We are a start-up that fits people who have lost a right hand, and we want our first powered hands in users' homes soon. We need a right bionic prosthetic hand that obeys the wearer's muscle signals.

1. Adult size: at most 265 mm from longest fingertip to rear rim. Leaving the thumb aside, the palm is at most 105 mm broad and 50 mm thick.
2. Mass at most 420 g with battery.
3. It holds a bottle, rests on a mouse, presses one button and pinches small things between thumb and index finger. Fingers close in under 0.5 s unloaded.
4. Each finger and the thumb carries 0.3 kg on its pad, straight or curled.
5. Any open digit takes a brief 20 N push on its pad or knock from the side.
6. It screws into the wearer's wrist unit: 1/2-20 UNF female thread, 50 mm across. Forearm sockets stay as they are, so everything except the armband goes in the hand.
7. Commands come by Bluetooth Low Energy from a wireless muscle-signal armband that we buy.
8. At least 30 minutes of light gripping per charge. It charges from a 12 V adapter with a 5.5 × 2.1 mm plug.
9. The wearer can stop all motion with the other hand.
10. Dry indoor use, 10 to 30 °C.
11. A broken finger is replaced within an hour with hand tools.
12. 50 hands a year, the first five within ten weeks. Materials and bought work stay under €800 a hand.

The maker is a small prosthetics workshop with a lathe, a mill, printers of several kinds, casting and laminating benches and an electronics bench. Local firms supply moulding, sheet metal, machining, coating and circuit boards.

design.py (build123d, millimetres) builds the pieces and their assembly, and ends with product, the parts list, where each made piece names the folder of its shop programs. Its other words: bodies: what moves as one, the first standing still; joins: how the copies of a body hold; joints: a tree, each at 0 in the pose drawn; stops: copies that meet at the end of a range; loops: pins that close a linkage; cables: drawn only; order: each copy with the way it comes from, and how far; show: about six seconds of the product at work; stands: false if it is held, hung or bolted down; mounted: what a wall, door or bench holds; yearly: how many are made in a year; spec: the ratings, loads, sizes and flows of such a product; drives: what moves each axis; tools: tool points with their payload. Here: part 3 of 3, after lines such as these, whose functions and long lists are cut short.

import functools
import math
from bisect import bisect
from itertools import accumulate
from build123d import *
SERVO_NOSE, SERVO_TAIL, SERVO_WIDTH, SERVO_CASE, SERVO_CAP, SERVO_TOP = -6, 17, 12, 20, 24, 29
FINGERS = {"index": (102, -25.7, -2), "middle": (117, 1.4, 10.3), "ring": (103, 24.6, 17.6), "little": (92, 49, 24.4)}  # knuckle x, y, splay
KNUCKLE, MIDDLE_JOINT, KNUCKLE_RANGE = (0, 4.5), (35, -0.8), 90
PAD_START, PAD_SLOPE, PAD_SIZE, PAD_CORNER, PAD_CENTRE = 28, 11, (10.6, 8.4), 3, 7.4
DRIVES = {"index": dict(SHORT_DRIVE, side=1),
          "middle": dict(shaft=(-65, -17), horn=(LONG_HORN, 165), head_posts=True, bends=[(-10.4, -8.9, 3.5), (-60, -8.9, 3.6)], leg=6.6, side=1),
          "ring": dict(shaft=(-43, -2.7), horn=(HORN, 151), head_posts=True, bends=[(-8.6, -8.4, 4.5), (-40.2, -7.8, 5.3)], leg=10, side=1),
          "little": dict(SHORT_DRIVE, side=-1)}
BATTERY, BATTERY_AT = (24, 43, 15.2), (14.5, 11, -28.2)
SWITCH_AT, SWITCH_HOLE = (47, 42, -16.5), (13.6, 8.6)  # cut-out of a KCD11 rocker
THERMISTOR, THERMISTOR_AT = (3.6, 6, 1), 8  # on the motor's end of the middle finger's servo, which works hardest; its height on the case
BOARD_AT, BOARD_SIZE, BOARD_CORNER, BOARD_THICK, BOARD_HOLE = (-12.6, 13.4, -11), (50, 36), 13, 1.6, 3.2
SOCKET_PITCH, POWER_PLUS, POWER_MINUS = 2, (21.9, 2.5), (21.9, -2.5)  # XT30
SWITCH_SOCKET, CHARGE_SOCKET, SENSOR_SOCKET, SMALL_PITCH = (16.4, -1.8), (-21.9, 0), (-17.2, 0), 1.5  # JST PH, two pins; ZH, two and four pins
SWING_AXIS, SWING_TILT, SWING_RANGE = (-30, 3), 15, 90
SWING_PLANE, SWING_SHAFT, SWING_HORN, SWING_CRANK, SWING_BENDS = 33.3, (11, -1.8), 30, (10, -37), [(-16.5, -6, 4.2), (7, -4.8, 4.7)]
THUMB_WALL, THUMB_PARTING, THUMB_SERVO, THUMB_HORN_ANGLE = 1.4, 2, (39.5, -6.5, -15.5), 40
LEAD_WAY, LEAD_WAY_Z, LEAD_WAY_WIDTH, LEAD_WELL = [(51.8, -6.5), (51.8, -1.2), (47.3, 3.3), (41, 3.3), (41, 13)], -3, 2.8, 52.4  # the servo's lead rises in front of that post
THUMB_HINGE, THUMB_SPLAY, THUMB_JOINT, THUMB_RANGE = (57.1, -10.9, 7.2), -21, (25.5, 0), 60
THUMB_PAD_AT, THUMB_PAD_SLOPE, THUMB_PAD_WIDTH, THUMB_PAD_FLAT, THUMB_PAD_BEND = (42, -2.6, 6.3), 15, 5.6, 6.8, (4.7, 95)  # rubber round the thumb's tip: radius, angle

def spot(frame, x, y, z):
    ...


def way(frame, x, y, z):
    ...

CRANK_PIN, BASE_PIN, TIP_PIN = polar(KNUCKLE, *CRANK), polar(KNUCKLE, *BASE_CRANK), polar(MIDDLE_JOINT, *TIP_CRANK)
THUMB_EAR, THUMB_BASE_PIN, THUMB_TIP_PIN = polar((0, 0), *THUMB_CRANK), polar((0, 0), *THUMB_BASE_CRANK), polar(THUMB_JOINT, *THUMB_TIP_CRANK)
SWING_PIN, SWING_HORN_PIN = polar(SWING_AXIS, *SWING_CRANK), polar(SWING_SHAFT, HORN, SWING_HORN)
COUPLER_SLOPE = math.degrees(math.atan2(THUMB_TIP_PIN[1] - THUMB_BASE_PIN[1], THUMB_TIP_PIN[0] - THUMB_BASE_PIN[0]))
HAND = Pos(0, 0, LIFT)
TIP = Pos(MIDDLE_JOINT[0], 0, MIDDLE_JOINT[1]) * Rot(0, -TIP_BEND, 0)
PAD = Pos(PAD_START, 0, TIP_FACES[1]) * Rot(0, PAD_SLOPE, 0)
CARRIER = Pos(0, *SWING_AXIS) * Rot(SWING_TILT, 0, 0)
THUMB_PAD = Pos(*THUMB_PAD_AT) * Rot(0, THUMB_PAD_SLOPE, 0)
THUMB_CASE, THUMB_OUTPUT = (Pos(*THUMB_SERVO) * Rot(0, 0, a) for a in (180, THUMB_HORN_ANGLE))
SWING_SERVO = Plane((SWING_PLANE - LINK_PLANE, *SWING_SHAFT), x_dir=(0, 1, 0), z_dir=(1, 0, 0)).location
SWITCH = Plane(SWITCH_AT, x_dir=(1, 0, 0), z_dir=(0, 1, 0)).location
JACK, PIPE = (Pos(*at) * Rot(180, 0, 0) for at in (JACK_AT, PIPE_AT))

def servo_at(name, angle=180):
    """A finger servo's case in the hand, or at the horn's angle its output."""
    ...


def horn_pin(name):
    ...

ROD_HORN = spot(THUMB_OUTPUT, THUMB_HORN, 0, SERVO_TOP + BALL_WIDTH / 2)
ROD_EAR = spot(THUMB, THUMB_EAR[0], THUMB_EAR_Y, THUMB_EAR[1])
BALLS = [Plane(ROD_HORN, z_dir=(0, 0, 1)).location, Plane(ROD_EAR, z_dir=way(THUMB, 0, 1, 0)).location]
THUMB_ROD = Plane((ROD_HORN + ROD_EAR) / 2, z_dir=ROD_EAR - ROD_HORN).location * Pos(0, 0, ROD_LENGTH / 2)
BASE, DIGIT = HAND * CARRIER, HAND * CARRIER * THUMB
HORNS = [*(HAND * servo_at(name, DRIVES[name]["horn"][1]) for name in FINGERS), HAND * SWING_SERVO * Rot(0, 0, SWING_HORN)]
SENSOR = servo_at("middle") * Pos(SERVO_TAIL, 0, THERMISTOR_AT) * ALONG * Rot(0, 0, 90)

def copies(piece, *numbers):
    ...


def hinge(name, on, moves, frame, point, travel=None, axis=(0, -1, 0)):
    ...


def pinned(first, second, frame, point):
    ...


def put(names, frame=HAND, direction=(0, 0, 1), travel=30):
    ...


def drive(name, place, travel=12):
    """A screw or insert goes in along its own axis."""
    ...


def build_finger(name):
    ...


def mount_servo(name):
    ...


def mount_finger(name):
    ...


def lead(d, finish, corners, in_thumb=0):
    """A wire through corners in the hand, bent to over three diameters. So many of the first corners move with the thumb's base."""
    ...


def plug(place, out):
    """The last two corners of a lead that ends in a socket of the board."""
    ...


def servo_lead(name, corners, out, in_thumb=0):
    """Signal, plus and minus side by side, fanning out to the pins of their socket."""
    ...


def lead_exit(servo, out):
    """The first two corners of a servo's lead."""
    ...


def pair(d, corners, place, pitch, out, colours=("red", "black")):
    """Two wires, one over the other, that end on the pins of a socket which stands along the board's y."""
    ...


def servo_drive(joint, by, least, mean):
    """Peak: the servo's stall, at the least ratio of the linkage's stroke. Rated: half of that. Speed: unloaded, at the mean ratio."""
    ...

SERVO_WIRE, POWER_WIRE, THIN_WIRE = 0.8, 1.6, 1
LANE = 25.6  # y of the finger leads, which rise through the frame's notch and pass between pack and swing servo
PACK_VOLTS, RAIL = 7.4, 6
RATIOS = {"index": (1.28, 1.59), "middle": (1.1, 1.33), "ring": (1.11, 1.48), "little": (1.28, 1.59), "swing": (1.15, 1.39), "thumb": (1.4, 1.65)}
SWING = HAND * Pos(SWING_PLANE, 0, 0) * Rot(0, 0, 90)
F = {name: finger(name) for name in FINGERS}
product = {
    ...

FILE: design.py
    "bodies": {
        "hand": ["Hand shell-1"],
        **{f"{name} {body}": members for name, f in F.items() for body, members in (
            ("proximal", [f["proximal"], *f["pins"], f["cross_screw"]]), ("tip", [f["tip"], f["pad"], f["coupler_pins"][1]]), ("coupler 1", f["couplers"][:1]), ("coupler 2", f["couplers"][1:]),
            ("horn", [f["horn"], f["link_screw"]]), ("link", [f["link"]]))},
        "swing horn": ["Servo horn-4", "Link screw-5"],
        "swing link": ["Swing link-1"],
        "thumb base": ["Thumb carrier-1", "Thumb base shell-1", "Servo case-6", "Fork pin-1", "Thumb coupler pin-1", *copies("Servo screw", 11, 12), *copies("Thumb screw", 1, 2)],
        "thumb horn": ["Thumb servo horn-1", "Link ball-1", "Ball link screw-1"],
        "thumb rod": ["Thumb rod-1", *copies("Ball link", 1, 2)],
        "thumb middle": ["Thumb middle core-1", "Thumb middle shell-1", "Thumb root pin-1", "Thumb pin-1", "Ear insert-1", "Link ball-2", "Ball link screw-2"],
        "thumb coupler": ["Thumb coupler-1"],
        "thumb tip": ["Thumb tip core-1", "Thumb tip shell-1", "Thumb pad-1", "Thumb coupler pin-2"]},
    "joins": [
        *([pin, f["proximal"], "press"] for f in F.values() for pin in f["pins"]),
        *([pin, f[host], "press"] for f in F.values() for pin, host in zip(f["coupler_pins"], ("base", "tip"))),  # the couplers run free on these, kept on by the segment's walls
        *([f["pad"], f["tip"], "glue"] for f in F.values()),
        # Inserts are knurled, and melted in with a hot iron
        *([f"Insert-{k + 1}", host, "press"] for k, host in enumerate(["Servo frame-1"] * 9 + ["Palm plate-1"] * 5)),
        *([insert, "Hand shell-1", "press"] for insert in copies("Wrist insert", *range(1, 7))), ["Ear insert-1", "Thumb middle core-1", "press"],
        *([pin, "Palm plate-1", "press"] for pin in copies("Swing pin", 1, 2)),
        *([pin, "Thumb middle core-1", "press"] for pin in ("Thumb root pin-1", "Thumb pin-1")),
        ["Fork pin-1", "Thumb carrier-1", "press"], ["Thumb coupler pin-1", "Thumb carrier-1", "press"], ["Thumb coupler pin-2", "Thumb tip core-1", "press"],
        ["Thumb middle shell-1", "Thumb middle core-1", "glue"], ["Thumb tip shell-1", "Thumb tip core-1", "glue"], ["Thumb pad-1", "Thumb tip shell-1", "glue"],
        ["Controller-1", "Control board-1", "solder"], ["Battery cushion-1", "Battery-1", "glue"], ["Thermistor-1", "Servo case-2", "glue"],
        ["Light pipe-1", "Hand shell-1", "glue"], ["Power switch-1", "Hand shell-1", "snap"]],
    "joints": [
        *(joint for name, f in F.items() for joint in (
            hinge(f"{name} knuckle", "hand", f"{name} proximal", f["frame"], KNUCKLE, [0, KNUCKLE_RANGE]),
            hinge(f"{name} middle joint", f"{name} proximal", f"{name} tip", f["frame"], MIDDLE_JOINT),
            *(hinge(f"{name} coupler {k}", "hand", f"{name} coupler {k}", f["frame"], BASE_PIN) for k in (1, 2)),
            hinge(f"{name} servo", "hand", f"{name} horn", f["frame"], DRIVES[name]["shaft"]),
            hinge(f"{name} link", f"{name} horn", f"{name} link", f["frame"], horn_pin(name)))),
        hinge("thumb swing", "hand", "thumb base", SWING, SWING_AXIS, [0, SWING_RANGE], (0, 1, 0)),
        hinge("swing servo", "hand", "swing horn", SWING, SWING_SHAFT),
        hinge("swing link", "swing horn", "swing link", SWING, SWING_HORN_PIN),
        hinge("thumb hinge", "thumb base", "thumb middle", DIGIT, (0, 0), [0, THUMB_RANGE]),
        hinge("thumb tip joint", "thumb middle", "thumb tip", DIGIT, THUMB_JOINT),
        hinge("thumb coupler", "thumb base", "thumb coupler", DIGIT, THUMB_BASE_PIN),
        hinge("thumb servo", "thumb base", "thumb horn", BASE * Pos(*THUMB_SERVO), (0, SERVO_TOP), None, (0, 0, 1)),
        {"name": "thumb rod", "type": "ball", "on": "thumb horn", "moves": "thumb rod", "at": spot(BASE, *ROD_HORN), "axis": way(BASE, 0, 0, 1)}],
    "stops": [
        *({"joint": f"{name} knuckle", "at": 0, "between": [f["proximal"], "Servo frame-1"]} for name, f in F.items()),
        {"joint": "thumb swing", "at": 0, "between": ["Thumb carrier-1", "Palm plate-1"]},
        {"joint": "thumb hinge", "at": 0, "between": ["Thumb middle core-1", "Thumb carrier-1"]},
        {"joint": "thumb hinge", "at": 0, "between": ["Thumb tip core-1", "Thumb middle core-1"]}],
    "loops": [
        *(pinned(f"{name} coupler {k}", f"{name} tip", f["frame"], TIP_PIN) for name, f in F.items() for k in (1, 2)),
        *(pinned(f"{name} link", f"{name} proximal", f["frame"], CRANK_PIN) for name, f in F.items()),
        pinned("swing link", "thumb base", SWING, SWING_PIN),
        pinned("thumb coupler", "thumb tip", DIGIT, THUMB_TIP_PIN),
        {"between": ["thumb rod", "thumb middle"], "type": "ball", "at": spot(BASE, *ROD_EAR), "axis": way(DIGIT, 0, 1, 0)}],
    "drives": [
        *(servo_drive(f"{name} knuckle", [f["case"], f["horn"]], *RATIOS[name]) for name, f in F.items()),
        servo_drive("thumb swing", ["Servo case-5", "Servo horn-4"], *RATIOS["swing"]),
        servo_drive("thumb hinge", ["Servo case-6", "Thumb servo horn-1"], *RATIOS["thumb"])],
    "tools": [*({"on": f["tip"], "at": spot(f["frame"] * TIP * PAD, PAD_CENTRE, 0, 0), "payload_kg": 0.3} for f in F.values()),
              {"on": "Thumb tip shell-1", "at": spot(DIGIT, 46, -2, 6), "payload_kg": 0.3}],
    # Pack rail, 7.4 V, 6.5 A with all six servos stalled: battery, XT30 socket J1, 8 A fuse, and a transistor that the rocker switch on J8 opens (the stop: it cuts every drive).
    # Servo rail, 6 V, 8 A, from the step-down converter: six servos of 1.2 A at stall, each with its own driver and potentiometer, on a three-wire lead to a keyed JST-PH socket:
    # ring J2, thumb swing J3, thumb hinge J4, middle J5, little J6, index J7. A shunt at each socket lets the controller feel a digit meet its work. It eases that digit to an
    # eighth of stall (0.15 A; 4.5 W for five) and keeps it there: the servo then draws what the load asks, and gives way only over half of stall, the drives' rating.
    # The thermistor on the middle servo's case (J10) and each shunt's history give the cases' temperatures. At 45 C, or with the pack low, lamp and armband warn,
    # and half a minute later the grip eases. Logic rail, 3.3 V, 50 mA: controller and radio; the EMG armband is wireless. No brakes, no fan.
    # Charging, from any 12 V adapter: charge socket, J9, fuse, blocking diode, and a charger of 8.4 V and 0.2 A that reads the pack's thermistor on J10. The socket is dead
    # without an adapter, and the servo rail is shut with one.
    # Pack, switch and socket come with their plugs on. The thumb's lead passes closed openings, and the two thermistors share a plug: these contacts are pushed in afterwards.
    # Each lead is 50 longer than its way, so that it is plugged in with the board outside the cuff. Drawn taut and without plugs
    "cables": [
        *servo_lead("index", [*lead_exit(servo_at("index"), 5), (94.9, 1.6, -24.4), (86, 3.5, -24.4), (52, 20, -24.4), (40, LANE, -24.4), (29.6, LANE, -24.4), (29.6, LANE, -12.2), (0.4, LANE, -12.2)], 13),
        *servo_lead("little", [*lead_exit(servo_at("little"), 4.6), (94.6, 20.5, -24.2), (86, 17, -24.2), (68, 19.5, -24.2), (60, 23.6, -23.9), (50, LANE, -21), (31.4, LANE, -21), (31.4, LANE, -10.8), (0.4, LANE, -10.8)], 13),
        *servo_lead("middle", [*lead_exit(servo_at("middle"), 5.2), (57, LANE + 0.4, -17.6), (44, LANE, -17), (33.2, LANE, -17), (33.2, LANE, -9.4), (0.4, LANE, -9.4)], 13),
        *servo_lead("ring", [*lead_exit(servo_at("ring"), 4.5), (62.4, 45.2, 2.6), (54, 44, -1), (38, 43, -4), (26, 40, -3), (8, 36, 0.5), (0.4, 30, 1)], 13),
        *servo_lead("swing", [*lead_exit(SWING_SERVO, 6), (-0.8, -1, -2.1)], 11.8),
        *servo_lead("thumb", [*lead_exit(CARRIER * THUMB_CASE, 3), spot(CARRIER, LEAD_WAY[0][0] - 0.8, LEAD_WAY[0][1], -8.6), *(spot(CARRIER, x, y, LEAD_WAY_Z) for x, y in LEAD_WAY),
                              (41.7, -17.2, -6.5), (41.3, -18.4, -17.5), (28, -19.3, -17.5), (23, -15, -10.5), (15, -6, -7.6), (0.4, -4, -8)], 13, 8),
        *(lead(POWER_WIRE, f"{colour} plastic", [(x, BATTERY_AT[1] + BATTERY[1] / 2 - 0.2, -16.5), (x - 1.5, 38, z), *plug(pole, x - 9 - BOARD_AT[0])])
          for colour, x, z, pole in (("red", 21, -12, POWER_PLUS), ("black", 16, -15, POWER_MINUS))),
        *(lead(THIN_WIRE, "red plastic", [spot(SWITCH, side * 2.5, 0, -12.4), (SWITCH_AT[0] + side * 2.5 - 3, y, -16.5), (33, y, -16.5), (28, y, z), (3, y, z), *plug((SWITCH_SOCKET[0], SWITCH_SOCKET[1] - side), 10)])
          for side, y, z in ((-1, 29.7, -11.6), (1, 28.1, -12.2))),
        *pair(THIN_WIRE, [spot(JACK, -3, 0, -12), (27, -8.5, -11)], CHARGE_SOCKET, SMALL_PITCH, 13),
        *pair(THIN_WIRE, [(BATTERY_AT[0] - BATTERY[0] / 2 + 0.2, -4.6, -16)], (SENSOR_SOCKET[0], -SMALL_PITCH), SMALL_PITCH, 10, ("white", "white")),
        *(lead(SERVO_WIRE, "yellow plastic", [spot(SENSOR, side * 0.6, -THERMISTOR[1] / 2 + 0.2, THERMISTOR[2] / 2), (29.4, 4.5 + side * 0.6, -12), (24, -1 + side * 0.6, -11.8), (4, -1.4 + side * 0.6, -11.2),
                                              *plug((SENSOR_SOCKET[0], SMALL_PITCH * (1 + side / 2)), 10)]) for side in (1, -1))],
    "order": [
        *(build_finger(name) for name in FINGERS),
        {"group": "works", "steps": [
            {"put": ["Servo frame-1"]}, put(copies("Insert", *range(1, 9)), travel=8), put("Insert-9", direction=(0, 0, -1), travel=8),
            *(step for name in ("middle", "ring", "index", "little") for step in (*mount_servo(name), *mount_finger(name))), drive("Thermistor-1", SENSOR, 5)]},
        {"group": "thumb middle", "steps": [{"put": ["Thumb middle core-1"]}, put("Ear insert-1", DIGIT, (0, 1, 0), 10), put("Thumb middle shell-1", DIGIT, (1, 0, 0))]},
        {"group": "thumb tip", "steps": [{"put": ["Thumb tip core-1"]}, put("Thumb tip shell-1", DIGIT, (1, 0, 0), 20), put("Thumb pad-1", DIGIT, (1, 0, 0.6), 10)]},

        {"group": "thumb rod", "steps": [
            {"put": ["Ball link-1", "Link ball-1"]}, drive("Thumb rod-1", BASE * THUMB_ROD), drive(["Ball link-2", "Link ball-2"], BASE * THUMB_ROD)]},
        {"group": "thumb", "steps": [
            {"put": ["Thumb carrier-1"]}, put(["Servo case-6", "Thumb servo horn-1"], BASE),
            put(copies("Servo screw", 11, 12), BASE, travel=20),
            put("Thumb coupler-1", DIGIT, (1, 0, 0), 10), put("Thumb coupler pin-1", DIGIT, (0, -1, 0), 10),
            put("@thumb middle", DIGIT * Rot(0, -COUPLER_SLOPE, 0), (1, 0, 0), 40), put("Thumb root pin-1", DIGIT, (0, -1, 0), 14),
            put("@thumb tip", DIGIT, (1, 0, 0), 15), put("Thumb pin-1", DIGIT, (0, -1, 0), 14), put("Thumb coupler pin-2", DIGIT, (0, -1, 0), 10),
            put("@thumb rod", BASE, travel=12), *(drive(f"Ball link screw-{k}", BASE * place) for k, place in enumerate(BALLS, 1)),
            put("Thumb base shell-1", BASE, travel=25), put(copies("Thumb screw", 1, 2), BASE, (0, 0, -1), 25),
            put("Swing link-1", HAND, (0, 1, 0), 15), put("Fork pin-1", BASE, (1, 0, 0), 30)]},
        {"group": "palm", "steps": [
            {"put": ["Palm plate-1"]}, put(copies("Insert", *range(10, 15)), direction=(0, 0, -1), travel=8),
            put(["Servo case-5", "Servo horn-4"], direction=(0, 0, -1), travel=20), put(copies("Servo screw", 9, 10), direction=(1, 0, 0), travel=12),
            {"put": ["@thumb"], "path": [(0, -14, -2.8), (0, -12, -5), (0, -30, -1)]}, put("Swing pin-1", direction=(-1, 0, 0), travel=12), put("Swing pin-2", direction=(1, 0, 0), travel=9),
            drive("Link screw-5", HORNS[4], 8)]},
        {"group": "board", "steps": [{"put": ["Control board-1"]}, put("Controller-1", direction=(-1, 0, 0), travel=8)]},
        {"put": ["Hand shell-1"]}, put(copies("Wrist insert", *range(1, 7)), direction=(-1, 0, 0), travel=40), drive("Light pipe-1", PIPE),
        drive("Power switch-1", SWITCH, 20), drive("Charge socket-1", JACK, 18), put("Socket nut-1", travel=45), {"put": ["Battery-1"], "path": [(0, 0, 10), (1.5, 0, 0), (0, 0, 35)]},
        put("Battery cushion-1"), put("@works", travel=45), put("@palm", travel=45),
        put(copies("Palm screw", *range(1, 7)), direction=(0, 0, -1)),
        {"put": ["@board"], "path": [(-14, 0, 0), (-30, 3, 3)]}, put(copies("Board screw", 1, 2), direction=(-1, 0, 0), travel=40),
        {"put": ["Wrist adapter-1"], "path": [(-3, 0, 0), (-30, 4, 5)]}, put(copies("Wrist screw", 1, 2, 3, 4), direction=(-1, 0, 0), travel=40)],
    "show": [
        {"move": {"thumb swing": 65, "thumb hinge": 16, "index knuckle": 54}, "seconds": 1.2},  # tip pinch, rubber on rubber
        {"move": {"thumb swing": 0, "thumb hinge": 0, "index knuckle": 0}, "seconds": 0.8},
        {"move": {"thumb swing": SWING_RANGE}, "seconds": 0.8},
        {"move": {"thumb hinge": 30, **{f"{name} knuckle": 45 for name in FINGERS}}, "seconds": 1},
        {"move": {"thumb swing": 0, "thumb hinge": 0}, "seconds": 0.7},
        {"move": {f"{name} knuckle": KNUCKLE_RANGE for name in FINGERS}, "seconds": 0.7},
        {"move": {f"{name} knuckle": 0 for name in FINGERS}, "seconds": 1}],
    "stands": False, "mounted": ["Wrist adapter-1"],  # its stud is screwed into the wrist unit of the wearer's forearm socket
    "spec": {"grams": 340, "volts": PACK_VOLTS, "mates": [["Wrist adapter-1", "1/2-20"]],
             # An open digit pushes a button or a door, or is knocked from the side
             "loads": [{"on": copy, "newtons": 20, "way": way(pad, *direction), "at": spot(pad, x, 0, 0)}
                       for copy, pad, x in (*((F[name]["tip"], F[name]["frame"] * TIP * PAD, PAD_CENTRE) for name in ("index", "little")), ("Thumb tip shell-1", DIGIT * THUMB_PAD, THUMB_PAD_FLAT / 2))
                       for direction in ((0, 0, -1), (0, 1, 0))]},
}
